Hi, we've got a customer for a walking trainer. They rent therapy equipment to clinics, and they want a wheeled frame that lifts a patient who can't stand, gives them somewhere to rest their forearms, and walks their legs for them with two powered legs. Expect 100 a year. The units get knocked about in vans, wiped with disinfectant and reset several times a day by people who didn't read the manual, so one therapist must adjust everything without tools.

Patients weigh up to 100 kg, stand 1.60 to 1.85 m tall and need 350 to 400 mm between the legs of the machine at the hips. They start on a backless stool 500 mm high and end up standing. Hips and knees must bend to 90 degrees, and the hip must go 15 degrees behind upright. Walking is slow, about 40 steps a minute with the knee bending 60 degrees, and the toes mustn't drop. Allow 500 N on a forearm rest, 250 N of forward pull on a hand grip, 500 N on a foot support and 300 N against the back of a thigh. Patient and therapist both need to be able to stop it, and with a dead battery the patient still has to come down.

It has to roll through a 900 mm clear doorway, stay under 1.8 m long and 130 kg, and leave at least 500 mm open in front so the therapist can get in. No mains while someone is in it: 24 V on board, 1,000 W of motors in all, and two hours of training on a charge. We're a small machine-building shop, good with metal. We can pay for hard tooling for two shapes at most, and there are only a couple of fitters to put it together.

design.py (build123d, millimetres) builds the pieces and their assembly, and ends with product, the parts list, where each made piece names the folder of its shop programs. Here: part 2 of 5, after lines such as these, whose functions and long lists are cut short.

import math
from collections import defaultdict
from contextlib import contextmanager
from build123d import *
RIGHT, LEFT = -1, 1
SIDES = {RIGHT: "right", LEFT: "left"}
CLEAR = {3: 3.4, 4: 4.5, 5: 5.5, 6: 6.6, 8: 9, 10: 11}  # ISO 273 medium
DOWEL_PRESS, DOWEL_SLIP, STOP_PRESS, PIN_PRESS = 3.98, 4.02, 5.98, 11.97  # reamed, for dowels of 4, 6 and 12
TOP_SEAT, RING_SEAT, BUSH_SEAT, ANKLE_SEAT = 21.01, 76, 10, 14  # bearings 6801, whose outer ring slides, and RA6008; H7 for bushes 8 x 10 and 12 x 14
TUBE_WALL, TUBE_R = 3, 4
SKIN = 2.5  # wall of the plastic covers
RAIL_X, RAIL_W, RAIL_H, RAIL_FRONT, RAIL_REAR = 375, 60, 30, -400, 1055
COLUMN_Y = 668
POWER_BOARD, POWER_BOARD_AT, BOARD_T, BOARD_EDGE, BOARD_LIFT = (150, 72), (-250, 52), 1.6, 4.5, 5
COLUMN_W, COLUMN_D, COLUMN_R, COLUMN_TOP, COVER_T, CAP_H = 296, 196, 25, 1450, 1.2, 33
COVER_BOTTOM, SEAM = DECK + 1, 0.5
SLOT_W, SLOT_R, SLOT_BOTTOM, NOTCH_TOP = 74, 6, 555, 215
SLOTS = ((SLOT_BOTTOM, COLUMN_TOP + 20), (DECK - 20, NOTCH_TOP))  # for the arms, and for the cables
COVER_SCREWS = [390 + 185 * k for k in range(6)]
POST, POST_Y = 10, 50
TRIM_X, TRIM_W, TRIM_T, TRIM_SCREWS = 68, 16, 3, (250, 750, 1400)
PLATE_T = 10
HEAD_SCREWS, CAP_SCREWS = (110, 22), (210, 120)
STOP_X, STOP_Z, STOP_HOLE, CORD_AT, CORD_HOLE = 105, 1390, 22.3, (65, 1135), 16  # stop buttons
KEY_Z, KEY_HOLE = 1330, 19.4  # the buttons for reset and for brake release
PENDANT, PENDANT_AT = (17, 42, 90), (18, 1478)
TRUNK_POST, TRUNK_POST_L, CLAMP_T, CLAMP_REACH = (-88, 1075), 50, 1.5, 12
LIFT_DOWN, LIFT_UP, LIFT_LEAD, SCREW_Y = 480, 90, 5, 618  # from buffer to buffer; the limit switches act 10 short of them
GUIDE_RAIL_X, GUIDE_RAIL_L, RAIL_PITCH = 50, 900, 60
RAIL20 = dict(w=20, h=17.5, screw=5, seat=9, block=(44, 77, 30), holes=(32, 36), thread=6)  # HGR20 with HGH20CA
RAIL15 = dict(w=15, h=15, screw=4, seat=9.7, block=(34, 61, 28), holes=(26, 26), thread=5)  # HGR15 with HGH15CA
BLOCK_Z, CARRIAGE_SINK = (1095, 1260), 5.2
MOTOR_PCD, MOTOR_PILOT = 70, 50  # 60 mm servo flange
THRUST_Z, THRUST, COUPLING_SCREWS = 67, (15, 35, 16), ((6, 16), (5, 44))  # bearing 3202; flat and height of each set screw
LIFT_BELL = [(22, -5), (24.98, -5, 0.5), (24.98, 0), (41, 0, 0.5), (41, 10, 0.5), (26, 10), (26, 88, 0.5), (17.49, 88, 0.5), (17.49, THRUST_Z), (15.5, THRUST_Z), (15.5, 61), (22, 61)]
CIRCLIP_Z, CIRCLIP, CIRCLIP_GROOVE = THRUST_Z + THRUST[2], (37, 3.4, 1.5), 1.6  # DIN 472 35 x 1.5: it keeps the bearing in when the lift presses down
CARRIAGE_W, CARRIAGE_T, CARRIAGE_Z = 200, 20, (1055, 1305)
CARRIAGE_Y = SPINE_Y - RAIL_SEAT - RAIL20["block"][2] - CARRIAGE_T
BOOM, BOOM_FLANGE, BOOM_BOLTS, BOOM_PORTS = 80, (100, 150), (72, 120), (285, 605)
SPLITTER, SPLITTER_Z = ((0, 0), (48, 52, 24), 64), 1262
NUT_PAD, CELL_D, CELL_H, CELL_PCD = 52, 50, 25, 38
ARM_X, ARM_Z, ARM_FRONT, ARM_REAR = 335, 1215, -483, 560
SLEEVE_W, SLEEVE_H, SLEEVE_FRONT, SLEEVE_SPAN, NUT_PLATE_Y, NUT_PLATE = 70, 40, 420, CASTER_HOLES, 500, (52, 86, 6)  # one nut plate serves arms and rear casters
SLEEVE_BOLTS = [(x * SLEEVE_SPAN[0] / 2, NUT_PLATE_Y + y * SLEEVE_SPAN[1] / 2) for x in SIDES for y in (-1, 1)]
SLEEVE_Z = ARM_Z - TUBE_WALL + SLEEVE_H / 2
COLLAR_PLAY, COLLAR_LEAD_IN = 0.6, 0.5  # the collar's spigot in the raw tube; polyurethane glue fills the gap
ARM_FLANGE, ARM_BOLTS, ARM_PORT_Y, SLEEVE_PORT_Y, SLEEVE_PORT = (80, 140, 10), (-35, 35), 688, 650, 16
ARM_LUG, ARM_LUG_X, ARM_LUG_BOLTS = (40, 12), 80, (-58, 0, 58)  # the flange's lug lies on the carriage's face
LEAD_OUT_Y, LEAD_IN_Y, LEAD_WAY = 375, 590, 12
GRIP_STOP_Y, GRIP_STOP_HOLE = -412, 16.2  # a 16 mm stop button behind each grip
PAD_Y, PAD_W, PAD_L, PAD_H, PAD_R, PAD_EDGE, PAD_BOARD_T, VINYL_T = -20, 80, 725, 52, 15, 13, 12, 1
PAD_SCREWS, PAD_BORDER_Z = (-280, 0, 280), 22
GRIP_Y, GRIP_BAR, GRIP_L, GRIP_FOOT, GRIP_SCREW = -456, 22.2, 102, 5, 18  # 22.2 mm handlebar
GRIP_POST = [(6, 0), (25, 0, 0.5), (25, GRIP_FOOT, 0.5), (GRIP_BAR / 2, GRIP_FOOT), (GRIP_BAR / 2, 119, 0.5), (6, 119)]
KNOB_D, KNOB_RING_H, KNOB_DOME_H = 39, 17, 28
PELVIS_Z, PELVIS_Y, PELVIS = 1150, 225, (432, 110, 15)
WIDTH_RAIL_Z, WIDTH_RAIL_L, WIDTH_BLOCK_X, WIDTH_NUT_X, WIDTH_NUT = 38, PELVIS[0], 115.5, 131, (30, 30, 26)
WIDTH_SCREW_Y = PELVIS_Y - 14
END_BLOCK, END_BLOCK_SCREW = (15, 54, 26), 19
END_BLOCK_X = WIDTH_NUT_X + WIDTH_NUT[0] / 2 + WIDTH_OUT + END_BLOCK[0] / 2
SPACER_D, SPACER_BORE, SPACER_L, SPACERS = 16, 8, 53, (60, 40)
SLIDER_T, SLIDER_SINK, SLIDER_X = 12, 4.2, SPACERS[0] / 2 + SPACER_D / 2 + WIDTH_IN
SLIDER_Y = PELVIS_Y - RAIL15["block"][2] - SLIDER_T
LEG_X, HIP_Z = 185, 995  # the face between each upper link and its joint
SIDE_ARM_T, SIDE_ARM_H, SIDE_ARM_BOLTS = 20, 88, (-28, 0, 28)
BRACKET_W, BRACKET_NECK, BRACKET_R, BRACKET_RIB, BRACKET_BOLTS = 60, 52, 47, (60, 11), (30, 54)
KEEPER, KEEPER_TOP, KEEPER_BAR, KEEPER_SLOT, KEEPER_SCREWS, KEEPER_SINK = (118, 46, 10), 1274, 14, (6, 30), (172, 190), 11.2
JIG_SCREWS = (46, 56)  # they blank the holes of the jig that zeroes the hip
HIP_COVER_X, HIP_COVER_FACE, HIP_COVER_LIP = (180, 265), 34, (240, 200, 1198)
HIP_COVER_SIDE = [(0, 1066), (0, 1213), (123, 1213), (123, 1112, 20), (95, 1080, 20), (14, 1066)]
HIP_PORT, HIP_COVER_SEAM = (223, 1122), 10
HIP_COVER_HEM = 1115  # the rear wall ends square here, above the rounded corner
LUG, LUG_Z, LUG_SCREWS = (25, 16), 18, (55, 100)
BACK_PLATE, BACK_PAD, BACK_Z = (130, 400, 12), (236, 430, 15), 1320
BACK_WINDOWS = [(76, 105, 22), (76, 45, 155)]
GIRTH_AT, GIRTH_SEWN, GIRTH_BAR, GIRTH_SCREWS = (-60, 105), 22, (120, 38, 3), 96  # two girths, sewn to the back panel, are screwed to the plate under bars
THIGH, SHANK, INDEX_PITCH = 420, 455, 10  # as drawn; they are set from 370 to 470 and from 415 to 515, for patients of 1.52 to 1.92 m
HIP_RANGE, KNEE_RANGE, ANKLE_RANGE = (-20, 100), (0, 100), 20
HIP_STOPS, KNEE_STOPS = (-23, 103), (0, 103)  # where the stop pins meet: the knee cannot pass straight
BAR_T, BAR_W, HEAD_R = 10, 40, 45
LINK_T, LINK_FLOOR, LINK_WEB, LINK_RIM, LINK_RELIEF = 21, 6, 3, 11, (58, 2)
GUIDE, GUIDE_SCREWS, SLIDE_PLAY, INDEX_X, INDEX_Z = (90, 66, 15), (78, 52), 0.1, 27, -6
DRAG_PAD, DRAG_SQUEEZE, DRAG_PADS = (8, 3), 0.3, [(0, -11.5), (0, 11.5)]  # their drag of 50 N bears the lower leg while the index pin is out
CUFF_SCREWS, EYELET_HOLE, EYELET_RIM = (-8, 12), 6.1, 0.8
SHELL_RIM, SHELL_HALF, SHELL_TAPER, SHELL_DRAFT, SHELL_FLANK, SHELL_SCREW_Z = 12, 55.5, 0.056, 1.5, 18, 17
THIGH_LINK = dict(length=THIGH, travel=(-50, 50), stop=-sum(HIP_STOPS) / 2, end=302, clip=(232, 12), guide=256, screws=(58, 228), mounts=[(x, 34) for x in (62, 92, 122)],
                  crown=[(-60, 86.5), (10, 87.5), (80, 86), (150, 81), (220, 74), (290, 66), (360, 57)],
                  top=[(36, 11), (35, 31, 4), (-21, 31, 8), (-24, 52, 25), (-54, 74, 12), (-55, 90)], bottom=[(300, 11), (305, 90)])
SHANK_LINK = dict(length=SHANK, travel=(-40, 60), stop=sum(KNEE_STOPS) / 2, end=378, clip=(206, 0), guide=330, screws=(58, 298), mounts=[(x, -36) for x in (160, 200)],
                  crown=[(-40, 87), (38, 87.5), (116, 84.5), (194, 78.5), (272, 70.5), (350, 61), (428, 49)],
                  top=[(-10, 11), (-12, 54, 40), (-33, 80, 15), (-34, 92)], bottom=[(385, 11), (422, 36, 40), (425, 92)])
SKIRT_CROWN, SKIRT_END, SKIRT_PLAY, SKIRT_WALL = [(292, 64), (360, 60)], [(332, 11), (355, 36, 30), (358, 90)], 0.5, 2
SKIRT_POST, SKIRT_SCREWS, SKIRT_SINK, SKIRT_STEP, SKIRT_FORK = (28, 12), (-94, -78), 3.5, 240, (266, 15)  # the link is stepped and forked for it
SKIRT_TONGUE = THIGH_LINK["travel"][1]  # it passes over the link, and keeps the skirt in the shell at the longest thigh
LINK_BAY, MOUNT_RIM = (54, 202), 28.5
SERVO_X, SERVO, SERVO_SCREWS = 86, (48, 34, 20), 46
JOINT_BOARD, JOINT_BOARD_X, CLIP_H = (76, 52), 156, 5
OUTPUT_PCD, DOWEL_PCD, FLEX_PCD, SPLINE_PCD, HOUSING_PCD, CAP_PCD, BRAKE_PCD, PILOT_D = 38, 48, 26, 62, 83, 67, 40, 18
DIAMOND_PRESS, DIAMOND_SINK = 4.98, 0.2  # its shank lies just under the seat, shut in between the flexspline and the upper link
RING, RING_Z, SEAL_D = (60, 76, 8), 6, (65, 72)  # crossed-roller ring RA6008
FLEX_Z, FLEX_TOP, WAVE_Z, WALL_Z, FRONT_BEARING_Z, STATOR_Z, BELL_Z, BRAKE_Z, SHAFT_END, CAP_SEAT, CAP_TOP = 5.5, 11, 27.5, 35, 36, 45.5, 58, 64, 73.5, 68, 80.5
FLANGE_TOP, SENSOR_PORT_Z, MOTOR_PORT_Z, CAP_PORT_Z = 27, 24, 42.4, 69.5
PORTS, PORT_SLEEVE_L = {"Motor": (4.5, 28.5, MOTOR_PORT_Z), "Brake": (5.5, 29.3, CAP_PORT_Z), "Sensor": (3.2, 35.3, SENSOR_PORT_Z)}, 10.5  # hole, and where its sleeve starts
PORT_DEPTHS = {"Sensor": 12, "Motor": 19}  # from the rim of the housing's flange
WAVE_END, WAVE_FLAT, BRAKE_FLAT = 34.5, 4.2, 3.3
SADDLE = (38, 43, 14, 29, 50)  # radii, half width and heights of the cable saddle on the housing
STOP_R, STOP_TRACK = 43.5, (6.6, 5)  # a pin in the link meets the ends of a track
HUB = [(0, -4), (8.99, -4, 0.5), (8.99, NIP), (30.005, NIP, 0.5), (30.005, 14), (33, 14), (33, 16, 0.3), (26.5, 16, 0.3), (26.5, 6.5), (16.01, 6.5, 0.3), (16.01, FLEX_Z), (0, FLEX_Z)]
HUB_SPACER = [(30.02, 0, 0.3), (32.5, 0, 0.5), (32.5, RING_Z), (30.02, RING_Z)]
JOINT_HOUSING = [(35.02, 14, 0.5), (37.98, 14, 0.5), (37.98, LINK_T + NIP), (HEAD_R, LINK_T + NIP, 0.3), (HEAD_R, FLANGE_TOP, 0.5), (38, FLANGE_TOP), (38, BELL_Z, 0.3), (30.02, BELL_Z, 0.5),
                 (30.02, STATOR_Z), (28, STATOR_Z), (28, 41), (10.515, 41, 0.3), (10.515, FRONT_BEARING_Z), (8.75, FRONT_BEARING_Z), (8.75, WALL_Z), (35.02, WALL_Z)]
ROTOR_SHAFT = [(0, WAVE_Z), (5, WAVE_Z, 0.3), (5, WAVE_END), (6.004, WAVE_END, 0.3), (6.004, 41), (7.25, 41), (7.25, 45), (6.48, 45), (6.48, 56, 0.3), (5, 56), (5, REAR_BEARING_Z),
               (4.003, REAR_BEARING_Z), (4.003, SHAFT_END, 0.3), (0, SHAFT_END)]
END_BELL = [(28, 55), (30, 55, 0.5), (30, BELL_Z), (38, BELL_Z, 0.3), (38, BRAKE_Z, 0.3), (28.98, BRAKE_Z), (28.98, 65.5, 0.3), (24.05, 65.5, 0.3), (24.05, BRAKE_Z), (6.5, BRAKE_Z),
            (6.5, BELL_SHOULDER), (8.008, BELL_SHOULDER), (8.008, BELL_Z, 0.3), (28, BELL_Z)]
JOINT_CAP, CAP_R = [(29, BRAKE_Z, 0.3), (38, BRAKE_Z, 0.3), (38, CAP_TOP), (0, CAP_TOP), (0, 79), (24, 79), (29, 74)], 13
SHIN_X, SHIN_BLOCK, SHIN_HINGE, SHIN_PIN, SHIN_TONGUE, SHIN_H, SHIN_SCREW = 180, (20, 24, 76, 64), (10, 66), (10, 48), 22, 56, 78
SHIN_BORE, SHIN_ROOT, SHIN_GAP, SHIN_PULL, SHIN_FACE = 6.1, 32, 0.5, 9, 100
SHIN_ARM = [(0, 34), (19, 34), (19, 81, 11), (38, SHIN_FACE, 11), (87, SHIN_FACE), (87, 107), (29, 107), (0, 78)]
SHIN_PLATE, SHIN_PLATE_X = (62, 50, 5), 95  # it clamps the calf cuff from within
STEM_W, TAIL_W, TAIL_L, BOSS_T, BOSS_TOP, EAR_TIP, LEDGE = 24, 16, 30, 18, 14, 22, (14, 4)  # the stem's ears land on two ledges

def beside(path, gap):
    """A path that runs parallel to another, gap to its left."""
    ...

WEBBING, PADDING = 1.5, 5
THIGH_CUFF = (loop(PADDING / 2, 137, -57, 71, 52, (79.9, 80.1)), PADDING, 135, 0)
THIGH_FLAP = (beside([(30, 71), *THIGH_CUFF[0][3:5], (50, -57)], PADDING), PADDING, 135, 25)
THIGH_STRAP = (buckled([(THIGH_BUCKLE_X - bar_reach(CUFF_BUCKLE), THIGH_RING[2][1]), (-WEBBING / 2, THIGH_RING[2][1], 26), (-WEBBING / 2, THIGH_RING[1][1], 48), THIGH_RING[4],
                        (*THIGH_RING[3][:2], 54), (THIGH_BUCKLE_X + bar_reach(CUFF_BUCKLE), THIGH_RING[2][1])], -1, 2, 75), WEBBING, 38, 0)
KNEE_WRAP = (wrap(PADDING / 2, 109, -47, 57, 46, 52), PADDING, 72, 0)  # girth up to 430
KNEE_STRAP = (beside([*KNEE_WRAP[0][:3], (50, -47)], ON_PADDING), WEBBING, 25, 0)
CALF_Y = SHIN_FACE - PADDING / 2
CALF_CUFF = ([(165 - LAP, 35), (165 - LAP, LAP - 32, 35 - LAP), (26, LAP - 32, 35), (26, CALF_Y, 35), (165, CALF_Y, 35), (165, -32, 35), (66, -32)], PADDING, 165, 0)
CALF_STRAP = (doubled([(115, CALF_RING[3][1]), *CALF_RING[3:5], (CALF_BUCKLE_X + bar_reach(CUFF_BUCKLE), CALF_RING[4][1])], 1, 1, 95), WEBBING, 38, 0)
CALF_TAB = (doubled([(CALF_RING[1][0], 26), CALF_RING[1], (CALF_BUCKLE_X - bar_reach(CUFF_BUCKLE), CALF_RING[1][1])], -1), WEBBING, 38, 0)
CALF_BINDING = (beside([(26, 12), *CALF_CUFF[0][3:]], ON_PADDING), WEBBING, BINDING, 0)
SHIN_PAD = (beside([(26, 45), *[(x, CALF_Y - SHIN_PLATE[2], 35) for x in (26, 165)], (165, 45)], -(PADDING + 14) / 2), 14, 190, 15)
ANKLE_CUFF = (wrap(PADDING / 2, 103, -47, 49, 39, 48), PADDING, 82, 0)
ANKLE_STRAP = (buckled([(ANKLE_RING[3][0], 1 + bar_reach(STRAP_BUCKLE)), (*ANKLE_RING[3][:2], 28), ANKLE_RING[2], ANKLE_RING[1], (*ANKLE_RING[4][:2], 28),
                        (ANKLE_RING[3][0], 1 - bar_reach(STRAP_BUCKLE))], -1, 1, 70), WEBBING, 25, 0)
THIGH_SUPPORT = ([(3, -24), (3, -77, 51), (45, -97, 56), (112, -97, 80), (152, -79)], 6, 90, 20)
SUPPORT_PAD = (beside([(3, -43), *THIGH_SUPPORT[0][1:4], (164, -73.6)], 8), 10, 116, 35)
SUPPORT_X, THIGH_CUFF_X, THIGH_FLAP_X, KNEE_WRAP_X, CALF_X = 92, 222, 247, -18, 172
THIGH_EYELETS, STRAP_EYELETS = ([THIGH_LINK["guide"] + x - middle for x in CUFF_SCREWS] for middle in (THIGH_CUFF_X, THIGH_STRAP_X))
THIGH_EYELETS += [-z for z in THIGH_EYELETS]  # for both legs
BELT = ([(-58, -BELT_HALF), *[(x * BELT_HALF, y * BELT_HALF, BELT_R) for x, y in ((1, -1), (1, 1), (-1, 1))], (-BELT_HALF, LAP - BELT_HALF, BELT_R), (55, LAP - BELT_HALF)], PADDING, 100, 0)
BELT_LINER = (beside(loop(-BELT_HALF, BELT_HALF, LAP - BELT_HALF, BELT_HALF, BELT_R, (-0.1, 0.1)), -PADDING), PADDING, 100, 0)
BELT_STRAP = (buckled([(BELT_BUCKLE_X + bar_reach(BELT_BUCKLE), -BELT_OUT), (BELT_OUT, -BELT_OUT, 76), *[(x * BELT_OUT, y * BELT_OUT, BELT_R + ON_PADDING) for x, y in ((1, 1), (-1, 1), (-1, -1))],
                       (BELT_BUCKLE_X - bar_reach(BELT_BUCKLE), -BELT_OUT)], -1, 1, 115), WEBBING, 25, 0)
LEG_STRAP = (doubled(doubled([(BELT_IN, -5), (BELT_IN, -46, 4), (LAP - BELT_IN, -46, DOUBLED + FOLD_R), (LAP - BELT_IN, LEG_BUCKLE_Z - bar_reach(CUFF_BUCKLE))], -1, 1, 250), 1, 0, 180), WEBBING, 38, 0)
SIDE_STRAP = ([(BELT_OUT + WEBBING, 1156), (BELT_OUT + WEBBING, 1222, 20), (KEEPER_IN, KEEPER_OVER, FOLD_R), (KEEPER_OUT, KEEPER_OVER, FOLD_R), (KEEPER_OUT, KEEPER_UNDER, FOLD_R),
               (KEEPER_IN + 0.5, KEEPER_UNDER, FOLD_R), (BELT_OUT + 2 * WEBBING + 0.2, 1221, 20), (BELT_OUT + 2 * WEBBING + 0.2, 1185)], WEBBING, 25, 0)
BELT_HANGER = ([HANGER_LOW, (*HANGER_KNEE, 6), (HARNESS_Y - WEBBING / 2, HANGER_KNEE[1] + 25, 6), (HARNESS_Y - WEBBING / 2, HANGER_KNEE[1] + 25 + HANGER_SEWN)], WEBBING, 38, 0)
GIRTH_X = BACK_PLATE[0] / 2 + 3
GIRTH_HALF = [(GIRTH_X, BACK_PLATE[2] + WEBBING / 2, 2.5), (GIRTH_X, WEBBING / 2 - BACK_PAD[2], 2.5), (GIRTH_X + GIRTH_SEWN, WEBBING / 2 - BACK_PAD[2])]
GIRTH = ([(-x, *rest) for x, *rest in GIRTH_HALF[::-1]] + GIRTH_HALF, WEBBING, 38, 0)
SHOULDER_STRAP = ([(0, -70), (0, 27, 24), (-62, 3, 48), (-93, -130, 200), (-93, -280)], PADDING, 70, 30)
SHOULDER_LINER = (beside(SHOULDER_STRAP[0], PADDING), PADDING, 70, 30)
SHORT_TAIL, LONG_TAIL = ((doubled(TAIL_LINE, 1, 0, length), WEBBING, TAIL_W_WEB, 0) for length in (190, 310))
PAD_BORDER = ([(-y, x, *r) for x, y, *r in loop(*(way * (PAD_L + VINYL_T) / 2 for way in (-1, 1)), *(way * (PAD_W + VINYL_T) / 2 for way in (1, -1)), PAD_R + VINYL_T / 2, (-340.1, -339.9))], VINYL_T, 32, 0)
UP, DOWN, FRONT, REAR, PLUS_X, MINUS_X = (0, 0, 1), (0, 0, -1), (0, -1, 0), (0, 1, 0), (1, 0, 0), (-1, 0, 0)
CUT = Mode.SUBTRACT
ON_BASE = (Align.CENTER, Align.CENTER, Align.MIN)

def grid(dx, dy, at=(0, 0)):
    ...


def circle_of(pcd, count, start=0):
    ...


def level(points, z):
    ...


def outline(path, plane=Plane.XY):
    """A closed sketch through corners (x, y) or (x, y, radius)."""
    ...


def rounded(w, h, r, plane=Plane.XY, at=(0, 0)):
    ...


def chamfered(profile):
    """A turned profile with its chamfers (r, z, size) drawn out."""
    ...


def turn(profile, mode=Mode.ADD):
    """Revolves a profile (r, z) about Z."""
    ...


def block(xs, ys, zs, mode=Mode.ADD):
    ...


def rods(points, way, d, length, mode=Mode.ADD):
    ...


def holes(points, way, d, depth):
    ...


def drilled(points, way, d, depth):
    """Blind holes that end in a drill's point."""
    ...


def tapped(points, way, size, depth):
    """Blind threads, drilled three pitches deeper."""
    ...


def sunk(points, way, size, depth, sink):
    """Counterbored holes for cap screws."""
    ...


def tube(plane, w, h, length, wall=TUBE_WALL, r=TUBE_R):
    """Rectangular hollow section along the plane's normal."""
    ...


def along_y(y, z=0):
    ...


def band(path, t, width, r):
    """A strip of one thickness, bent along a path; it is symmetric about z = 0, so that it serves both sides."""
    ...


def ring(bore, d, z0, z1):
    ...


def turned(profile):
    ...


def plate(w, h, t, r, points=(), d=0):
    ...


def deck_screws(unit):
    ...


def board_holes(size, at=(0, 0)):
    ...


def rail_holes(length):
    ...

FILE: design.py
def make_column_cap():
    with BuildPart() as cap:
        extrude(rounded(COLUMN_W, COLUMN_D, COLUMN_R), CAP_H)
        fillet(cap.edges().group_by(Axis.Z)[-1], 3)
        extrude(rounded(COLUMN_W - 2 * SKIN, COLUMN_D - 2 * SKIN, COLUMN_R - SKIN), CAP_H - SKIN, mode=CUT)
        rods(level(grid(*CAP_SCREWS), 0), UP, 11, CAP_H - 1)
        holes(level(grid(*CAP_SCREWS), 0), UP, 3.4, 14)
        for seat, way in (((-COLUMN_W / 2, PENDANT_AT[0], CAP_H / 2), PLUS_X), ((0, COLUMN_D / 2, CAP_H / 2), FRONT)):
            rods([seat], way, 18, 5)  # seats of the magnets for pendant and crank
            holes([seat], way, 12.1, 3)
        rods([(0, SCREW_Y - COLUMN_Y, 2)], UP, 13, CAP_H - 3)  # leads the crank to the lift screw
        holes([(0, SCREW_Y - COLUMN_Y, 0)], UP, 7.5, CAP_H)
    return cap.part


def cover_line(front):
    """Middle line of a column cover in plan: the left front one, or the rear one."""
    x, y, r = (COLUMN_W - COVER_T) / 2, (COLUMN_D - COVER_T) / 2, COLUMN_R - COVER_T / 2
    return [(TRIM_X + CLEAR[4] / 2, -y), (x, -y, r), (x, -SEAM / 2)] if front else [(x, SEAM / 2), (x, y, r), (-x, y, r), (-x, SEAM / 2)]


def column_cover(path, way):
    with BuildPart() as cover:
        extrude(outline(beside(path, COVER_T / 2) + beside(path, -COVER_T / 2)[::-1], Plane.XY.offset(COVER_BOTTOM)), COLUMN_TOP - COVER_BOTTOM, dir=UP)
        for low, high in SLOTS:
            extrude(rounded(SLOT_W, high - low, SLOT_R, Plane.YZ, (0, (low + high) / 2)), COLUMN_W, both=True, mode=CUT)
        holes([(-COLUMN_W, way * POST_Y, z) for z in COVER_SCREWS], PLUS_X, CLEAR[4], 2 * COLUMN_W)
        if way > 0:
            holes([(x * STOP_X, COLUMN_D / 2, STOP_Z) for x in SIDES], FRONT, STOP_HOLE, COVER_T)  # 22 mm stop buttons
            holes([(x * STOP_X, COLUMN_D / 2, KEY_Z) for x in SIDES], FRONT, KEY_HOLE, COVER_T)
            holes([(-COLUMN_W / 2, *CORD_AT)], PLUS_X, CORD_HOLE, COVER_T)
    return cover.part


def make_left_cover():
    return column_cover(cover_line(True), -1)


def make_right_cover():
    with BuildPart() as cover:
        add(mirror(make_left_cover(), Plane.YZ, mode=Mode.PRIVATE))
    return cover.part


def make_rear_cover():
    return column_cover(cover_line(False), 1)


def make_front_panel():
    return plate(2 * TRIM_X - CLEAR[4], SLOT_BOTTOM - COVER_BOTTOM, COVER_T, 1)


def make_trim():
    with BuildPart() as trim:
        block((-TRIM_W / 2, TRIM_W / 2), (-TRIM_T, 0), (COVER_BOTTOM, COLUMN_TOP))
        holes([(0, 0, z) for z in TRIM_SCREWS], FRONT, CLEAR[4], TRIM_T)
    return trim.part


# ---------------------------------------------------------------- lift and carriage
def make_lift_bell():
    with BuildPart() as bell:
        turn(LIFT_BELL)
        holes([(0, 0, CIRCLIP_Z)], UP, CIRCLIP[0], CIRCLIP_GROOVE)
        holes(level(circle_of(MOTOR_PCD, 4, 45), 0), UP, CLEAR[5], 10)
        holes([(30, 0, z) for _, z in COUPLING_SCREWS], MINUS_X, 8, 12)  # the key reaches the coupling here
    return bell.part


def carriage_screws():
    return [p for x in SIDES for z in BLOCK_Z for p in grid(*RAIL20["holes"], (x * GUIDE_RAIL_X, z))]


def make_carriage_plate():
    """y is the height above the floor, z points forward."""
    with BuildPart() as carriage:
        extrude(rounded(CARRIAGE_W, CARRIAGE_Z[1] - CARRIAGE_Z[0], 4, at=(0, sum(CARRIAGE_Z) / 2)), CARRIAGE_T)
        sunk(level(carriage_screws(), CARRIAGE_T), DOWN, 5, CARRIAGE_T, CARRIAGE_SINK)
        holes(level(grid(*BOOM_BOLTS, (0, PELVIS_Z)), 0), UP, 10, CARRIAGE_T)
        tapped([(x, SPLITTER_Z, CARRIAGE_T) for _, x in deck_screws(SPLITTER)], DOWN, 3, 7.5)
        holes([(*TRUNK_POST, 0)], UP, 5, CARRIAGE_T)
        extrude(rounded(44, 140, 10, at=(0, PELVIS_Z + 5)), CARRIAGE_T, mode=CUT)
        for side in SIDES:
            tapped([(side * CARRIAGE_W / 2, SLEEVE_Z + z, CARRIAGE_T / 2) for z in ARM_BOLTS], (-side, 0, 0), 8, 20)
            holes([(side * ARM_LUG_X, SLEEVE_Z + z, 0) for z in ARM_LUG_BOLTS], UP, 8, CARRIAGE_T)
            extrude(rounded(44, 65, 10, at=(side * CARRIAGE_W / 2, PELVIS_Z - 27)), CARRIAGE_T, mode=CUT)
    return carriage.part


BOOM_FRONT, BOOM_REAR = PELVIS_Y + PELVIS[2] + PLATE_T, CARRIAGE_Y - PLATE_T


def cell_screws():
    return circle_of(CELL_PCD, 2, 90)


def make_boom():
    with BuildPart() as boom:
        tube(along_y(BOOM_FRONT), BOOM, BOOM, BOOM_REAR - BOOM_FRONT)
        holes([(0, SCREW_Y, -BOOM / 2)], UP, 24, BOOM)
        holes([(-BOOM / 2, y, 0) for y in BOOM_PORTS], PLUS_X, 24, BOOM)
        holes(level([(x, SCREW_Y + y) for x, y in cell_screws()], -BOOM / 2), UP, CLEAR[5], TUBE_WALL)
        holes(level([(x, SCREW_Y + y) for x, y in cell_screws()], BOOM / 2), DOWN, 10, TUBE_WALL)  # for the driver
    return boom.part


def make_boom_flange():
    with BuildPart() as flange:
        add(plate(*BOOM_FLANGE, PLATE_T, 8, grid(*BOOM_BOLTS), CLEAR[10]))
        extrude(rounded(BOOM - 14, BOOM - 14, 6), PLATE_T, mode=CUT)
        for way in (-1, 1):
            extrude(rounded(40, 44, 12, at=(0, way * BOOM_FLANGE[1] / 2)), PLATE_T, mode=CUT)
    return flange.part


def make_nut_pad():
    with BuildPart() as pad:
        extrude(rounded(NUT_PAD, NUT_PAD, 5), PLATE_T)
        holes([(0, 0, 0)], UP, 24, PLATE_T)
        holes(level(cell_screws(), 0), UP, CLEAR[5], PLATE_T)
    return pad.part


# ---------------------------------------------------------------- forearm rests
ARM_SEAT = CARRIAGE_Y - COLUMN_Y


def make_arm_flange():
    """x runs rearward, z outward. The lug's screws take the arm's bending in tension, both ways."""
    w, h, t = ARM_FLANGE
    with BuildPart() as flange:
        extrude(rounded(w, h, 6), t)
        block((ARM_SEAT - ARM_LUG[1], ARM_SEAT), (-h / 2, h / 2), (-ARM_LUG[0], 0))
        holes([(ARM_SEAT, y, ARM_LUG_X - CARRIAGE_W / 2) for y in ARM_LUG_BOLTS], MINUS_X, CLEAR[8], ARM_LUG[1])
        holes([(ARM_SEAT + CARRIAGE_T / 2, y, 0) for y in ARM_BOLTS], UP, CLEAR[8], t)
        holes([(ARM_PORT_Y - COLUMN_Y, 0, 0)], UP, LEAD_WAY, t)
    return flange.part


CROSS_ARM_X = CARRIAGE_W / 2 + ARM_FLANGE[2]
CROSS_ARM_L, SLEEVE_REAR = ARM_X - SLEEVE_W / 2 - CROSS_ARM_X, COLUMN_Y + SLEEVE_W / 2


def make_cross_arm():
    with BuildPart() as arm:
        tube(Plane.YZ, SLEEVE_W, SLEEVE_H, CROSS_ARM_L)
    return arm.part


def sleeve(wired):
    with BuildPart() as piece:
        tube(along_y(SLEEVE_FRONT), SLEEVE_W, SLEEVE_H, SLEEVE_REAR - SLEEVE_FRONT)
        holes(level(SLEEVE_BOLTS, -SLEEVE_H / 2), UP, CLEAR[6], TUBE_WALL)
        holes([(SLEEVE_W / 2 * (1 if wired else -1), SLEEVE_PORT_Y, 0)], MINUS_X if wired else PLUS_X, SLEEVE_PORT, TUBE_WALL)
        if wired:
            holes([(-20, LEAD_IN_Y, -SLEEVE_H / 2)], UP, LEAD_WAY, TUBE_WALL)
    return piece.part


def make_right_sleeve():
    return sleeve(True)


def make_left_sleeve():
    return sleeve(False)


def make_arm_collar():
    """Lines the sleeve's mouth; drawn about the beam, z along it."""
    with BuildPart() as collar:
        middle = SLEEVE_H / 2 - TUBE_WALL - RAIL_H / 2
        extrude(rounded(SLEEVE_W + 2, SLEEVE_H + 2, TUBE_R, at=(0, middle)), 8)
        extrude(rounded(SLEEVE_W - 2 * TUBE_WALL - COLLAR_PLAY, SLEEVE_H - 2 * TUBE_WALL - COLLAR_PLAY, 1, at=(0, middle)), -14)
        chamfer(collar.edges().group_by(Axis.Z)[0], COLLAR_LEAD_IN)
        extrude(rounded(RAIL_W + 0.2, RAIL_H + 0.2, TUBE_R), 20, both=True, mode=CUT)
        block((-RAIL_W, RAIL_W), (-RAIL_H, 5 - RAIL_H / 2), (-20, 0), CUT)
    return collar.part


def make_arm_beam():
    with BuildPart() as beam:
        tube(along_y(ARM_FRONT, RAIL_H / 2), RAIL_W, RAIL_H, ARM_REAR - ARM_FRONT)
        holes(level(SLEEVE_BOLTS, 0), UP, CLEAR[6], TUBE_WALL)
        for y, size in [(PAD_Y + y, 4) for y in PAD_SCREWS] + [(GRIP_Y + way * GRIP_SCREW, 4) for way in (-1, 1)]:
            holes([(0, y, RAIL_H)], DOWN, CLEAR[size], TUBE_WALL)
            holes([(0, y, 0)], UP, 9, TUBE_WALL)  # for the driver
        holes([(0, GRIP_Y, RAIL_H)], DOWN, 12, TUBE_WALL)
        holes([(18, LEAD_OUT_Y, 0)], UP, LEAD_WAY, TUBE_WALL)
        holes([(RAIL_W / 2, GRIP_STOP_Y, RAIL_H / 2)], MINUS_X, GRIP_STOP_HOLE, TUBE_WALL)
    return beam.part


def make_nut_plate():
    with BuildPart() as piece:
        add(plate(*NUT_PLATE, 4, grid(*SLEEVE_SPAN), 6))
        extrude(rounded(32, 52, 6), NUT_PLATE[2], mode=CUT)
    return piece.part


def make_pad_board():
    return plate(PAD_W - 2 * VINYL_T, PAD_L - 2 * VINYL_T, PAD_BOARD_T, PAD_R - VINYL_T, [(0, y) for y in PAD_SCREWS], 3)


def pad_form(inset, z0):
    with BuildPart() as form:
        extrude(rounded(PAD_W - 2 * inset, PAD_L - 2 * inset, PAD_R - inset, Plane.XY.offset(z0)), PAD_H - inset - z0)
        fillet(form.edges().group_by(Axis.Z)[-1], PAD_EDGE - inset)
    return form.part


def make_pad_foam():
    return pad_form(VINYL_T, PAD_BOARD_T)


def make_pad_cover():
    with BuildPart() as cover:
        add(pad_form(0, 0))
        add(pad_form(VINYL_T, -1), mode=CUT)
    return cover.part


def make_pad_border():
    return band(*PAD_BORDER)


def make_grip_post():
    with BuildPart() as piece:
        turn(GRIP_POST)
        holes([(0, way * GRIP_SCREW, 0) for way in (-1, 1)], UP, 4, GRIP_FOOT)
    return piece.part


def make_knob_ring():
    r, bore = KNOB_D / 2, GRIP_BAR / 2 + 0.05
    return turned([(bore, 0, 0.5), (r, 0, 1), (r, KNOB_RING_H, 0.4), (r - 2.05, KNOB_RING_H), (r - 2.05, KNOB_RING_H + 4, 0.4), (r - 4, KNOB_RING_H + 4), (r - 4, 12), (bore, 12)])


def knob_dome(stick):
    r = KNOB_D / 2
    with BuildPart() as dome:
        revolve(outline([(0, KNOB_DOME_H), (r, KNOB_DOME_H, 14), (r, 0.4), (r - 0.4, 0), (r - 2, 0), (r - 2, KNOB_DOME_H - 3, 12), (0, KNOB_DOME_H - 3)], Plane.XZ), Axis.Z)
        if stick:
            holes([(0, 0, 0)], UP, 12.2, KNOB_DOME_H)
    return dome.part


def make_stick_dome():
    return knob_dome(True)


def make_plain_dome():
    return knob_dome(False)


# ---------------------------------------------------------------- pelvis; plates are drawn with y upward and z forward
def make_pelvic_plate():
    w, h, t = PELVIS
    with BuildPart() as pelvis:
        extrude(rounded(w, h, 5), t)
        holes(level(grid(*BOOM_BOLTS[::-1]), 0), UP, 10, t)
        holes(level(grid(*SPACERS), 0), UP, 6, t)
        holes([(x, y * WIDTH_RAIL_Z, 0) for x in rail_holes(WIDTH_RAIL_L) for y in (-1, 1)], UP, 4, t)
        holes(level(grid(2 * END_BLOCK_X, 2 * END_BLOCK_SCREW), 0), UP, 5, t)
    return pelvis.part


def make_end_block():
    w, h, t = END_BLOCK
    with BuildPart() as piece:
        Box(w, h, t, align=ON_BASE)
        holes([(-w / 2, 0, PELVIS_Y - WIDTH_SCREW_Y)], PLUS_X, BUSH_SEAT, w)
        sunk([(0, y * END_BLOCK_SCREW, t) for y in (-1, 1)], DOWN, 5, t, 6)
    return piece.part


def slider_screws():
    return [p for y in (-1, 1) for p in grid(*RAIL15["holes"], (WIDTH_BLOCK_X, y * WIDTH_RAIL_Z))] + [(WIDTH_NUT_X, y * 10.5) for y in (-1, 1)]


def make_width_slider():
    end = LEG_X + SIDE_ARM_T
    with BuildPart() as slider:
        extrude(rounded(end - SLIDER_X, PELVIS[1] + 4, 5, at=((end + SLIDER_X) / 2, 0)), SLIDER_T)
        sunk(level(slider_screws(), SLIDER_T), DOWN, 4, SLIDER_T, SLIDER_SINK)
        sunk([(end - SIDE_ARM_T / 2, y, 0) for y in SIDE_ARM_BOLTS], UP, 6, SLIDER_T, 6.5)
    return slider.part


def make_back_spacer():
    return ring(SPACER_BORE, SPACER_D, 0, SPACER_L)


def make_side_arm():
    """x runs rearward from the hip, z outward."""
    with BuildPart() as arm:
        half = SIDE_ARM_H / 2
        extrude(outline([(SLIDER_Y, -half), (SLIDER_Y, half), (-BRACKET_W / 2, half, 3), (-BRACKET_W / 2, -half, 3)]), SIDE_ARM_T, dir=UP)
        sunk(level(grid(*BRACKET_BOLTS), SIDE_ARM_T), DOWN, 6, SIDE_ARM_T, 9)
        holes([(x, y * LUG_Z, 0) for x in LUG_SCREWS for y in (-1, 1)], UP, 4, SIDE_ARM_T)
        tapped([(SLIDER_Y, y, SIDE_ARM_T / 2) for y in SIDE_ARM_BOLTS], MINUS_X, 6, 17)
        extrude(rounded(48, 52, 10, at=(134, 0)), SIDE_ARM_T, mode=CUT)
    return arm.part


LUG_Y = (HIP_COVER_FACE + SKIN, HIP_COVER_SIDE[2][0] - SKIN)


def make_cover_lug():
    with BuildPart() as lug:
        block(LUG_Y, (-LUG[1] / 2, LUG[1] / 2), (0, LUG[0]))
        holes([(x, 0, 0) for x in LUG_SCREWS], UP, CLEAR[4], LUG[0])
        tapped([(LUG_Y[0], 0, 15)], PLUS_X, 4, 9)
        tapped([(LUG_Y[1], 0, 15)], MINUS_X, 4, 9)
    return lug.part


def make_left_hip_cover():
    (inner, outer), (lip_x, brow_x, brow_z) = HIP_COVER_X, HIP_COVER_LIP
    top, rear = HIP_COVER_SIDE[1][1], HIP_COVER_SIDE[2][0]
    with BuildPart() as cover:
        block((inner, outer), (0, rear), (HIP_Z, top))
        fillet([e for e in cover.edges() if e.center().X > outer - 0.1 and e.center().Z > HIP_Z + 1], 5)
        extrude(outline(HIP_COVER_SIDE, Plane.YZ.offset(inner)), outer - inner, dir=PLUS_X, mode=Mode.INTERSECT)
        block((inner, lip_x), (0, HIP_COVER_FACE), (HIP_Z, brow_z), CUT)
        block((inner, brow_x), (0, HIP_COVER_FACE), (HIP_Z, top), CUT)
        block((inner, lip_x), (0, rear), (HIP_Z, 1078), CUT)
        block((inner + SKIN, outer - 3), LUG_Y, (HIP_Z, top - 4), CUT)
        block((inner + SKIN, outer - 3), (LUG_Y[1], rear), (HIP_Z, HIP_COVER_HEM), CUT)
        block((lip_x + SKIN, outer - 3), (4, LUG_Y[0]), (HIP_Z, top - 4), CUT)
        block((LEG_X - 0.5, LEG_X + SIDE_ARM_T + 0.5), (HIP_COVER_FACE, rear), (HIP_Z, PELVIS_Z + SIDE_ARM_H / 2 + 0.5), CUT)
        holes([(LEG_X + SIDE_ARM_T + 15, HIP_COVER_FACE, PELVIS_Z + LUG_Z)], REAR, CLEAR[4], rear)
        extrude(rounded(12, 92, 5.9, Plane.XZ.offset(-rear), (HIP_PORT[0], HIP_PORT[1] - 40)), 16, mode=CUT)  # the cover comes down over the leg's cable
        seam = (HIP_COVER_SEAM - 0.4, HIP_COVER_SEAM + 0.4)
        block((outer - 0.6, outer), seam, (HIP_Z, top), CUT)
        block((inner, outer), seam, (top - 0.6, top), CUT)
    return cover.part


def make_right_hip_cover():
    with BuildPart() as cover:
        add(mirror(make_left_hip_cover(), Plane.YZ, mode=Mode.PRIVATE))
    return cover.part


def girth_screws():
    return [(side * GIRTH_SCREWS / 2, 0) for side in SIDES]


def make_back_plate():
    t = BACK_PLATE[2]
    with BuildPart() as back:
        add(plate(*BACK_PLATE, 30, grid(*SPACERS, (0, PELVIS_Z - BACK_Z)), CLEAR[6]))
        holes([(x, y, 0) for x, _ in girth_screws() for y in GIRTH_AT], UP, 5, t)
        for w, h, y in BACK_WINDOWS:
            extrude(rounded(w, h, 15, at=(0, y)), t, mode=CUT)
    return back.part


def make_girth_bar():
    return plate(*GIRTH_BAR, 6, girth_screws(), CLEAR[5])


def back_outline():
    w, h, _ = BACK_PAD
    return outline([(-w / 2, -h / 2, 50), (w / 2, -h / 2, 50), (w / 2, 0, 300), (w / 3, h / 2, 40), (-w / 3, h / 2, 40), (-w / 2, 0, 300)])


def make_back_pad():
    with BuildPart() as pad:
        extrude(back_outline(), BACK_PAD[2], dir=UP)
        for side in SIDES:
            extrude(rounded(16, 150, 7.9, at=(side * SPACERS[0] / 2, -BACK_PAD[1] / 2)), BACK_PAD[2], mode=CUT)  # room for the screw heads
        for side, y in [(side, y) for side in SIDES for y in GIRTH_AT]:
            extrude(rounded(GIRTH_SEWN + 4, GIRTH[2] + 4, 2, at=(side * (GIRTH_X + GIRTH_SEWN / 2 - 0.5), y)), BACK_PAD[2], mode=CUT)  # for the girths
    return pad.part


def make_back_panel():
    with BuildPart() as panel:
        extrude(back_outline(), PADDING, dir=UP)
    return panel.part


def make_belt_keeper():
    """Drawn about the hip, x downward; a side strap of the belt goes through its slot."""
    length, w, t = KEEPER
    top = HIP_Z - KEEPER_TOP
    with BuildPart() as keeper:
        extrude(rounded(length, w, 6, at=(top + length / 2, 0)), t)
        extrude(rounded(*KEEPER_SLOT, 2, at=(top + KEEPER_BAR + KEEPER_SLOT[0] / 2, 0)), t, mode=CUT)
        holes([(-x, 0, 0) for x in KEEPER_SCREWS], UP, CLEAR[5], t)
        with Locations(*[(-x, 0, 0) for x in KEEPER_SCREWS]):
            Cone(KEEPER_SINK / 2, 0, KEEPER_SINK / 2, align=ON_BASE, mode=CUT)
    return keeper.part


# ---------------------------------------------------------------- legs
def output_face(span):
    """The holes by which an upper link is screwed and dowelled to a joint's hub, and the track of the stop pin."""
    width, depth = STOP_TRACK
    half = (span[1] - span[0]) / 2 - math.degrees((width - 6) / 2 / STOP_R)
    with BuildSketch() as track:
        Polygon((0, 0), *[circle_of(4 * STOP_R, 1, a)[0] for a in (-half, 0, half)], align=None)
        Circle(STOP_R - width / 2, mode=CUT)
        with Locations(*[Rot(0, 0, way * half) * Pos(STOP_R + 5, 0) for way in (-1, 1)]):
            SlotCenterToCenter(10, width)
    extrude(track.sketch, depth, dir=DOWN, mode=CUT)
    holes([(0, 0, 0)], DOWN, PILOT_D, BAR_T)
    sunk(level(circle_of(OUTPUT_PCD, 6), -BAR_T), UP, 4, BAR_T, 5)
    holes(level(circle_of(DOWEL_PCD, 2, 90), 0), DOWN, DOWEL_SLIP, BAR_T)
    turn([(0, 0), (PILOT_D / 2 + 0.5, 0), (PILOT_D / 2, -0.5), (0, -0.5)], CUT)

def make_hip_bracket():
    shoulder, top = HIP_Z - PELVIS_Z + SIDE_ARM_H / 2, HIP_Z - PELVIS_Z - SIDE_ARM_H / 2
    with BuildPart() as bracket:
        with BuildSketch(Plane.XY.offset(-BAR_T)) as side:
            Circle(BRACKET_R)
            Polygon((0, -BRACKET_NECK / 2), (0, BRACKET_NECK / 2), (-BRACKET_RIB[0], BRACKET_NECK / 2), (shoulder, BRACKET_W / 2), (top, BRACKET_W / 2),
                    (top, -BRACKET_W / 2), (shoulder, -BRACKET_W / 2), (-BRACKET_RIB[0], -BRACKET_NECK / 2), align=None)
            fillet([v for v in side.vertices() if -BRACKET_R < v.X < -10 and abs(v.Y) > 1], 30)
            fillet(side.vertices().group_by(Axis.X)[0], 3)
        extrude(amount=BAR_T + BRACKET_RIB[1])
        block((-BRACKET_RIB[0], BRACKET_R), (-BRACKET_R, BRACKET_R), (0, BRACKET_RIB[1]), CUT)
        block((top, shoulder), (-BRACKET_R, BRACKET_R), (0, BRACKET_RIB[1]), CUT)
        extrude(rounded(-shoulder - BRACKET_RIB[0] - 12, BRACKET_NECK - 12, 7, at=((shoulder - BRACKET_RIB[0]) / 2, 0)), BRACKET_RIB[1], mode=CUT)
        output_face(HIP_STOPS)
        holes(level(grid(*BRACKET_BOLTS[::-1], (HIP_Z - PELVIS_Z, 0)), 0), DOWN, 6, BAR_T)
        holes([(-x, 0, 0) for x in KEEPER_SCREWS], DOWN, 5, BAR_T)
        holes([(-x, 0, 0) for x in JIG_SCREWS], DOWN, 3, BAR_T)
    return bracket.part


def shell_half(x):
    """Half the depth of a leg shell at its rim."""
    return SHELL_HALF - SHELL_TAPER * x


def link_half(x):
    """A link's edge lies against the inside of its shell."""
    return shell_half(x) - SKIN - (LINK_T - SHELL_RIM) * math.tan(math.radians(SHELL_DRAFT))


def edge_way(side):
    """Outward from a link's tapered edge."""
    return Vector(SHELL_TAPER, side, 0).normalized()


def servo_screws():
    return [(SERVO_X, y * SERVO_SCREWS / 2) for y in (-1, 1)]


def stop_pin(sizes, side=LEFT):
    """A link has the one hole of its own side, so that the stop cannot be built the wrong way round."""
    return circle_of(2 * STOP_R, 1, -side * sizes["stop"])[0]


def link(sizes):
    """A left link: +y is its rear."""
    end, mounted = sizes["end"], math.copysign(1, sizes["mounts"][0][1])
    with BuildPart() as piece:
        with BuildSketch():
            Circle(HEAD_R)
            tangent = math.atan2(link_half(48), 48) + math.acos(HEAD_R / math.hypot(48, link_half(48)))
            edge = [(HEAD_R * math.cos(tangent), HEAD_R * math.sin(tangent)), (48, link_half(48), 20), (end, link_half(end), 8)]
            add(outline(edge + [(x, -y, *r) for x, y, *r in edge[::-1]]))
        extrude(amount=LINK_T)
        block((-HEAD_R, LINK_RELIEF[0]), (-SHELL_HALF, SHELL_HALF), (0, LINK_RELIEF[1]), CUT)
        turn([(0, 0), (SEAL_D[1] / 2, 0), (SEAL_D[1] / 2, RING_Z), (RING_SEAT / 2, RING_Z), (RING_SEAT / 2, LINK_T - 0.5), (RING_SEAT / 2 + 0.5, LINK_T), (0, LINK_T)], CUT)
        tapped(level(circle_of(HOUSING_PCD, 6, 30), LINK_T), DOWN, 3, 8)
        drilled([(*stop_pin(sizes), LINK_RELIEF[1])], UP, STOP_PRESS, 14.5)
        bay = [(x, mounted * MOUNT_RIM, 8) for x in LINK_BAY] + [(x, mounted * (LINK_RIM - link_half(x)), 8) for x in LINK_BAY[::-1]]  # holds the electronics
        extrude(outline(bay, Plane.XY.offset(LINK_FLOOR)), LINK_T, dir=UP, mode=CUT)
        holes(level(servo_screws() + board_holes(JOINT_BOARD, (JOINT_BOARD_X, 0)), 0), UP, 3, LINK_FLOOR)
        holes(level(grid(*GUIDE_SCREWS, (sizes["guide"], 0)) + sizes["mounts"], 0), UP, 5, LINK_T)
        for way in (-1, 1):
            tapped([(x, way * link_half(x), SHELL_SCREW_Z) for x in sizes["screws"]], -edge_way(way), 3, 6.5)
    return piece.part


def make_left_thigh_link():
    end = THIGH_LINK["end"]
    with BuildPart() as piece:
        add(link(THIGH_LINK))
        block((SKIRT_STEP, end), (-SHELL_HALF, SHELL_HALF), (SHELL_RIM - SKIRT_PLAY, LINK_T), CUT)
        extrude(rounded(2 * (end - SKIRT_FORK[0]), SKIRT_FORK[1], 7, at=(end, 0)), LINK_T, mode=CUT)
    return piece.part


def make_right_thigh_link():
    with BuildPart() as piece:
        add(mirror(make_left_thigh_link(), Plane.XZ, mode=Mode.PRIVATE))
    return piece.part


def make_left_shank_link():
    start, narrow = LINK_BAY[1] + 8, SHANK_LINK["guide"] - GUIDE[0] / 2
    edge = [*[(x, link_half(x) - LINK_RIM, 8) for x in (start, narrow - 14)], (narrow, 18, 8), (SHANK_LINK["end"] - 8, 18, 8)]
    with BuildPart() as piece:
        add(link(SHANK_LINK))
        extrude(outline(edge + [(x, -y, r) for x, y, r in edge[::-1]], Plane.XY.offset(LINK_WEB)), LINK_T, dir=UP, mode=CUT)
    return piece.part


def make_right_shank_link():
    with BuildPart() as piece:
        add(mirror(make_left_shank_link(), Plane.XZ, mode=Mode.PRIVATE))
    return piece.part


def shell_section(x, half, crown, wall):
    """Flat, drafted flanks that roll over into a full crown."""
    low, top, side = SHELL_RIM - bool(wall), crown - wall, SHELL_RIM + SHELL_FLANK
    y = lambda z: half - wall - (z - SHELL_RIM) * math.tan(math.radians(SHELL_DRAFT))
    shoulder = side + 0.8 * (top - side)
    with BuildSketch(Plane.YZ.offset(x)) as section:
        with BuildLine():
            Polyline((-y(side), side), (-y(low), low), (y(low), low), (y(side), side))
            for way in (-1, 1):
                Bezier((way * y(side), side), (way * y(shoulder), shoulder), (way * 0.72 * y(shoulder), top), (0, top))
        make_face()
    return section.sketch


def shell_body(sizes, wall=0):
    """The solid that a leg shell encloses. With wall: the room inside."""
    with BuildPart() as body:
        loft([shell_section(x, shell_half(x), crown, wall) for x, crown in sizes["crown"]])
    return body.part


def shell_ends(sizes):
    """What is cut off a shell's two ends, seen from the front."""
    cuts = []
    for line, beyond in ((sizes["top"], sizes["crown"][0][0] - 1), (sizes["bottom"], sizes["crown"][-1][0] + 1)):
        with BuildPart() as cut:
            extrude(outline([*line, (beyond, line[-1][1]), (beyond, line[0][1])], Plane.XZ), 2 * SHELL_HALF, both=True)
        cuts.append(cut.part)
    return cuts


def shell_blank(sizes):
    with BuildPart() as blank:
        add(shell_body(sizes))
        add(shell_ends(sizes), mode=CUT)
        add(shell_body(sizes, SKIN), mode=CUT)
    return blank.part


def shell(sizes):
    with BuildPart() as piece:
        add(shell_blank(sizes))
        for way in (-1, 1):
            holes([(x, way * (link_half(x) - 1), SHELL_SCREW_Z) for x in sizes["screws"]], edge_way(way), CLEAR[3], 6)
    return piece.part


def make_thigh_shell():
    return shell(THIGH_LINK)


def make_thigh_skirt():
    """Drawn about the knee; a post joins it to the slider."""
    half, wall, (top, _), (end, _) = shell_half(THIGH_LINK["bottom"][-1][0]), SKIN + SKIRT_PLAY, *SKIRT_CROWN
    outside, inside = ([shell_section(x - THIGH, half, crown, w) for x, crown in SKIRT_CROWN] for w in (wall, wall + SKIRT_WALL))
    with BuildPart() as skirt:
        loft(outside)
        loft(inside, mode=CUT)
        extrude(skirt.faces().sort_by(Axis.X)[0], SKIRT_TONGUE, dir=MINUS_X)
        block((top - THIGH - SKIRT_TONGUE, top - THIGH), (-half, half), (0, LINK_T + 2 * SKIRT_PLAY), CUT)
        block((top - THIGH, 0), (-half, half), (0, SHELL_RIM), CUT)
        extrude(outline([(x - THIGH, *rest) for x, *rest in [*SKIRT_END, (end + 1, SKIRT_END[-1][1]), (end + 1, SKIRT_END[0][1])]], Plane.XZ), half, both=True, mode=CUT)
        extrude(rounded(*SKIRT_POST, 5, at=(sum(SKIRT_SCREWS) / 2, 0)), SKIRT_CROWN[1][1] - wall - 0.2)
        extrude(rounded(SKIRT_POST[0] - 6, SKIRT_POST[1], 3, Plane.XZ, (sum(SKIRT_SCREWS) / 2, 36)), half / 2, both=True, mode=CUT)
        holes([(x, 0, 0) for x in SKIRT_SCREWS], UP, 2.3, 12)
    return skirt.part


def make_shank_shell():
    return shell(SHANK_LINK)


def make_guide():
    length, w, t = GUIDE
    with BuildPart() as guide:
        extrude(rounded(length, w, 3), -t)
        block((-length, length), (-(BAR_W + SLIDE_PLAY) / 2, (BAR_W + SLIDE_PLAY) / 2), (-BAR_T - SLIDE_PLAY, 0), CUT)
        sunk(level(grid(*GUIDE_SCREWS), -t), UP, 5, t, 5.5)
        holes([(-INDEX_X, 0, 0)], DOWN, STOP_PRESS, t)  # stop dowel
        holes([(INDEX_X, w / 2, INDEX_Z)], FRONT, 8, w)  # index plunger, in either edge
        holes([(x, 0, 0) for x in CUFF_SCREWS], DOWN, 4, t)
        holes(level(DRAG_PADS, 0), DOWN, DRAG_PAD[0] + 1, BAR_T + DRAG_PAD[1] - DRAG_SQUEEZE)
    return guide.part


def make_drag_pad():
    return turned([(0, 0), (DRAG_PAD[0] / 2, 0), (DRAG_PAD[0] / 2, DRAG_PAD[1]), (0, DRAG_PAD[1])])


def slider_top(sizes):
    """At its longest, a slider still fills its guide."""
    return sizes["guide"] - sizes["length"] - sizes["travel"][1] - GUIDE[0] / 2


def index_row(sizes):
    """The slot for the stop dowel and the index holes in both edges of a slider."""
    guide_x, (short, long) = sizes["guide"] - sizes["length"], sizes["travel"]
    extrude(rounded(long - short + 6, 6.6, 3.29, at=(guide_x - INDEX_X - (short + long) / 2, 0)), -BAR_T, mode=CUT)
    for way in (-1, 1):
        drilled([(guide_x + INDEX_X - x, way * BAR_W / 2, INDEX_Z) for x in range(short, long + 1, INDEX_PITCH)], (0, -way, 0), 5.1, 6)


def make_thigh_slider():
    """Drawn about the knee."""
    top = slider_top(THIGH_LINK)
    with BuildPart() as slider:
        with BuildSketch() as side:
            Circle(HEAD_R)
            with Locations((top / 2, 0)):
                Rectangle(-top, BAR_W)
            fillet([v for v in side.vertices() if -HEAD_R < v.X < -10 and abs(v.Y) > 1], 30)
            chamfer(side.vertices().group_by(Axis.X)[0], 2)
        extrude(amount=-BAR_T)
        output_face(KNEE_STOPS)
        index_row(THIGH_LINK)
        sunk([(x, 0, -BAR_T) for x in SKIRT_SCREWS], UP, 3, BAR_T, SKIRT_SINK)
    return slider.part


def make_shank_slider():
    """Drawn about the ankle. Its boss is thicker than the bar; two ears are the ankle's stops, and its tail reaches down between the springs."""
    top, swing, proud = slider_top(SHANK_LINK), math.radians(ANKLE_RANGE), (BOSS_T - BAR_T) / 2
    under = lambda y: LEDGE[1] / math.cos(swing) - y * math.tan(swing)
    edge = [(top, BAR_W / 2 - 2), (top + 2, BAR_W / 2), (-48, BAR_W / 2, 10), (-32, STEM_W / 2, 10), (-BOSS_TOP, STEM_W / 2, 7), (-9, EAR_TIP), (under(EAR_TIP), EAR_TIP),
            (under(TAIL_W / 2), TAIL_W / 2, 4), (TAIL_L, TAIL_W / 2, TAIL_W / 2 - 0.1)]
    with BuildPart() as slider:
        extrude(outline(edge + [(x, -y, *r) for x, y, *r in edge[::-1]], Plane.XY.offset(proud)), BOSS_T, dir=DOWN)
        for zs in ((0, proud), (-BAR_T - proud, -BAR_T)):
            block((top, -BOSS_TOP), (-BAR_W, BAR_W), zs, CUT)
        holes([(0, 0, proud)], DOWN, PIN_PRESS, BOSS_T)
        index_row(SHANK_LINK)
    return slider.part


# ---------------------------------------------------------------- joint module
def make_hub():
    with BuildPart() as hub:
        turn(HUB)
        holes(level(circle_of(OUTPUT_PCD, 6) + circle_of(FLEX_PCD, 6, 30), 0), UP, 4, FLEX_TOP)
        holes(level(circle_of(DOWEL_PCD, 2, 90), 0), UP, DOWEL_PRESS, FLEX_TOP)
        holes([(FLEX_PCD / 2, 0, 0)], UP, DIAMOND_PRESS, FLEX_TOP)
    return hub.part


def make_hub_spacer():
    return turned(HUB_SPACER)


def spline_screws():
    """Ten of the circular spline's twelve holes: the read head covers one, and the one opposite stays empty."""
    return [p for k, p in enumerate(circle_of(SPLINE_PCD, 12)) if k % 6]


def make_joint_housing():
    with BuildPart() as housing:
        turn(JOINT_HOUSING)
        holes(level(circle_of(HOUSING_PCD, 6, 30), LINK_T), UP, CLEAR[3], FLANGE_TOP - LINK_T)
        tapped(level(spline_screws(), WALL_Z), UP, 3, 7.5)
        tapped(level(circle_of(CAP_PCD, 4, 45), BELL_Z), DOWN, 3, 7.5)
        holes([(HEAD_R + 1, 0, SENSOR_PORT_Z)], MINUS_X, PORTS["Sensor"][0], PORT_DEPTHS["Sensor"] + 1)
        drilled([(HEAD_R, 0, MOTOR_PORT_Z)], MINUS_X, PORTS["Motor"][0], PORT_DEPTHS["Motor"])
    return housing.part


def make_rotor_shaft():
    with BuildPart() as shaft:
        turn(ROTOR_SHAFT)
        block((WAVE_FLAT, 8), (-8, 8), (WAVE_Z, WAVE_END), CUT)
        block((BRAKE_FLAT, 8), (-8, 8), (BRAKE_Z, SHAFT_END), CUT)
    return shaft.part


def make_end_bell():
    with BuildPart() as bell:
        turn(END_BELL)
        holes(level(circle_of(CAP_PCD, 4, 45), BELL_Z), UP, CLEAR[3], BRAKE_Z - BELL_Z)
        holes(level(circle_of(BRAKE_PCD, 2, 90), BELL_Z), UP, 3, BRAKE_Z - BELL_Z)
    return bell.part


def cap_profile():
    return [(*p, CAP_R) if p == JOINT_CAP[2] else p for p in chamfered(JOINT_CAP)]


def make_joint_cap():
    top = JOINT_CAP[2][1]
    with BuildPart() as cap:
        revolve(outline(cap_profile(), Plane.XZ), Axis.Z)
        sunk(level(circle_of(CAP_PCD, 4, 45), top), DOWN, 3, top - BRAKE_Z, top - CAP_SEAT)
        holes([(HEAD_R, 0, CAP_PORT_Z)], MINUS_X, PORTS["Brake"][0], 19)
    return cap.part


def make_cable_saddle():
    """On the housing's top; the leg's cable is tied to it."""
    inner, outer, half, low, high = SADDLE
    with BuildPart() as saddle:
        revolve(outline([(inner, low), (outer, low, 2), (outer, high, 2), (inner, high)], Plane.XZ), Axis.Z)
        extrude(rounded(2 * half, high - low, 4, Plane.YZ, (0, (low + high) / 2)), outer, dir=MINUS_X, mode=Mode.INTERSECT)
        for way in (-1, 1):
            block((-inner - 1.5, 0), (way * 4, way * 8), (low, high), CUT)
    return saddle.part


def make_joint_board():
    return plate(*JOINT_BOARD, BOARD_T, 3, board_holes(JOINT_BOARD), 3.2)


def make_power_board():
    return plate(*POWER_BOARD, BOARD_T, 3, board_holes(POWER_BOARD), 3.2)


# ---------------------------------------------------------------- cuffs and their carriers
def make_thigh_support():
    with BuildPart() as support:
        add(band(*THIGH_SUPPORT))
        holes([(0, -y, x - SUPPORT_X) for x, y in THIGH_LINK["mounts"]], PLUS_X, CLEAR[5], THIGH_SUPPORT[1])
    return support.part


def make_shin_block():
    """Symmetric about x = 0, so that it stands upright on both legs; its front is round about the gate's hinge."""
    t, rear, front, h = SHIN_BLOCK
    with BuildPart() as piece:
        extrude(outline([(-t / 2, rear), (t / 2, rear), (t / 2, front, t / 2 - 0.1), (-t / 2, front, t / 2 - 0.1)]), h / 2, both=True)
        block((-t, t), (SHIN_ROOT, front), (-SHIN_TONGUE / 2 - SLIDE_PLAY, SHIN_TONGUE / 2 + SLIDE_PLAY), CUT)
        holes([(-t / 2, -y, x - SHIN_X) for x, y in SHANK_LINK["mounts"]], PLUS_X, CLEAR[5], t)
        holes([(0, SHIN_HINGE[1], 0)], UP, SHIN_BORE, h)
        holes([(0, SHIN_HINGE[1], 0)], DOWN, 6, h)
        holes([(0, SHIN_PIN[1], 0)], UP, 10, h)
    return piece.part


def make_shin_arm():
    with BuildPart() as arm:
        extrude(outline(SHIN_ARM), SHIN_H / 2, both=True)
        for way in (-1, 1):
            block((0, SHIN_BLOCK[0]), (0, SHIN_BLOCK[2] + SHIN_GAP), (way * SHIN_TONGUE / 2, way * SHIN_H), CUT)
        holes(level([SHIN_HINGE, SHIN_PIN], -SHIN_H / 2), UP, SHIN_BORE, SHIN_H)
        holes([(SHIN_SCREW, SHIN_FACE, 0)], REAR, CLEAR[5], 8)
    return arm.part


def make_shin_plate():
    return plate(*SHIN_PLATE, 8, [(SHIN_SCREW - SHIN_PLATE_X, 0)], 5)


def holed(sizes, way, points, d):
    """A band with holes through one of its straight stretches; the points lie on its middle line."""
    with BuildPart() as piece:
        add(band(*sizes))
        holes([Vector(p) - Vector(way) * sizes[1] / 2 for p in points], way, d, sizes[1])
    return piece.part


CUFF_HOLES = {"Calf cuff": ([(SHIN_SCREW, CALF_Y, 0)], CLEAR[5]), "Girth": ([(x, GIRTH_HALF[0][1], 0) for x, _ in girth_screws()], CLEAR[5]),
              "Thigh cuff": ([(PADDING / 2, 0, z) for z in THIGH_EYELETS], EYELET_HOLE), "Thigh strap": ([(-WEBBING / 2, 0, z) for z in STRAP_EYELETS], EYELET_HOLE),
              "Ankle cuff": ([(PADDING / 2, 0, 0)], EYELET_HOLE), "Ankle strap": ([(-WEBBING / 2, 0, 0)], EYELET_HOLE)}


def make_calf_cuff():
    return holed(CALF_CUFF, REAR, *CUFF_HOLES["Calf cuff"])


def make_calf_tab():
    return band(*CALF_TAB)


def make_calf_binding():
    return band(*CALF_BINDING)


def make_thigh_cuff():
    return holed(THIGH_CUFF, PLUS_X, *CUFF_HOLES["Thigh cuff"])


def make_thigh_flap():
    return band(*THIGH_FLAP)


def make_thigh_strap():
    return holed(THIGH_STRAP, PLUS_X, *CUFF_HOLES["Thigh strap"])


def make_knee_wrap():
    return band(*KNEE_WRAP)


def make_knee_strap():
    return band(*KNEE_STRAP)


def make_calf_strap():
    return band(*CALF_STRAP)


def make_shin_pad():
    return band(*SHIN_PAD)


def make_ankle_cuff():
    return holed(ANKLE_CUFF, PLUS_X, *CUFF_HOLES["Ankle cuff"])


def make_ankle_strap():
    return holed(ANKLE_STRAP, PLUS_X, *CUFF_HOLES["Ankle strap"])


def make_support_pad():
    return band(*SUPPORT_PAD)


def make_belt():
    return band(*BELT)


def make_belt_hanger():
    return band(*BELT_HANGER)


def make_girth():
    return holed(GIRTH, REAR, *CUFF_HOLES["Girth"])


def make_belt_liner():
    return band(*BELT_LINER)


def make_shoulder_liner():
    return band(*SHOULDER_LINER)


def make_belt_strap():
    return band(*BELT_STRAP)


def make_shoulder_strap():
    return band(*SHOULDER_STRAP)


def make_short_tail():
    return band(*SHORT_TAIL)


def make_long_tail():
    return band(*LONG_TAIL)


def make_side_strap():
    return band(*SIDE_STRAP)


def make_leg_strap():
    return band(*LEG_STRAP)
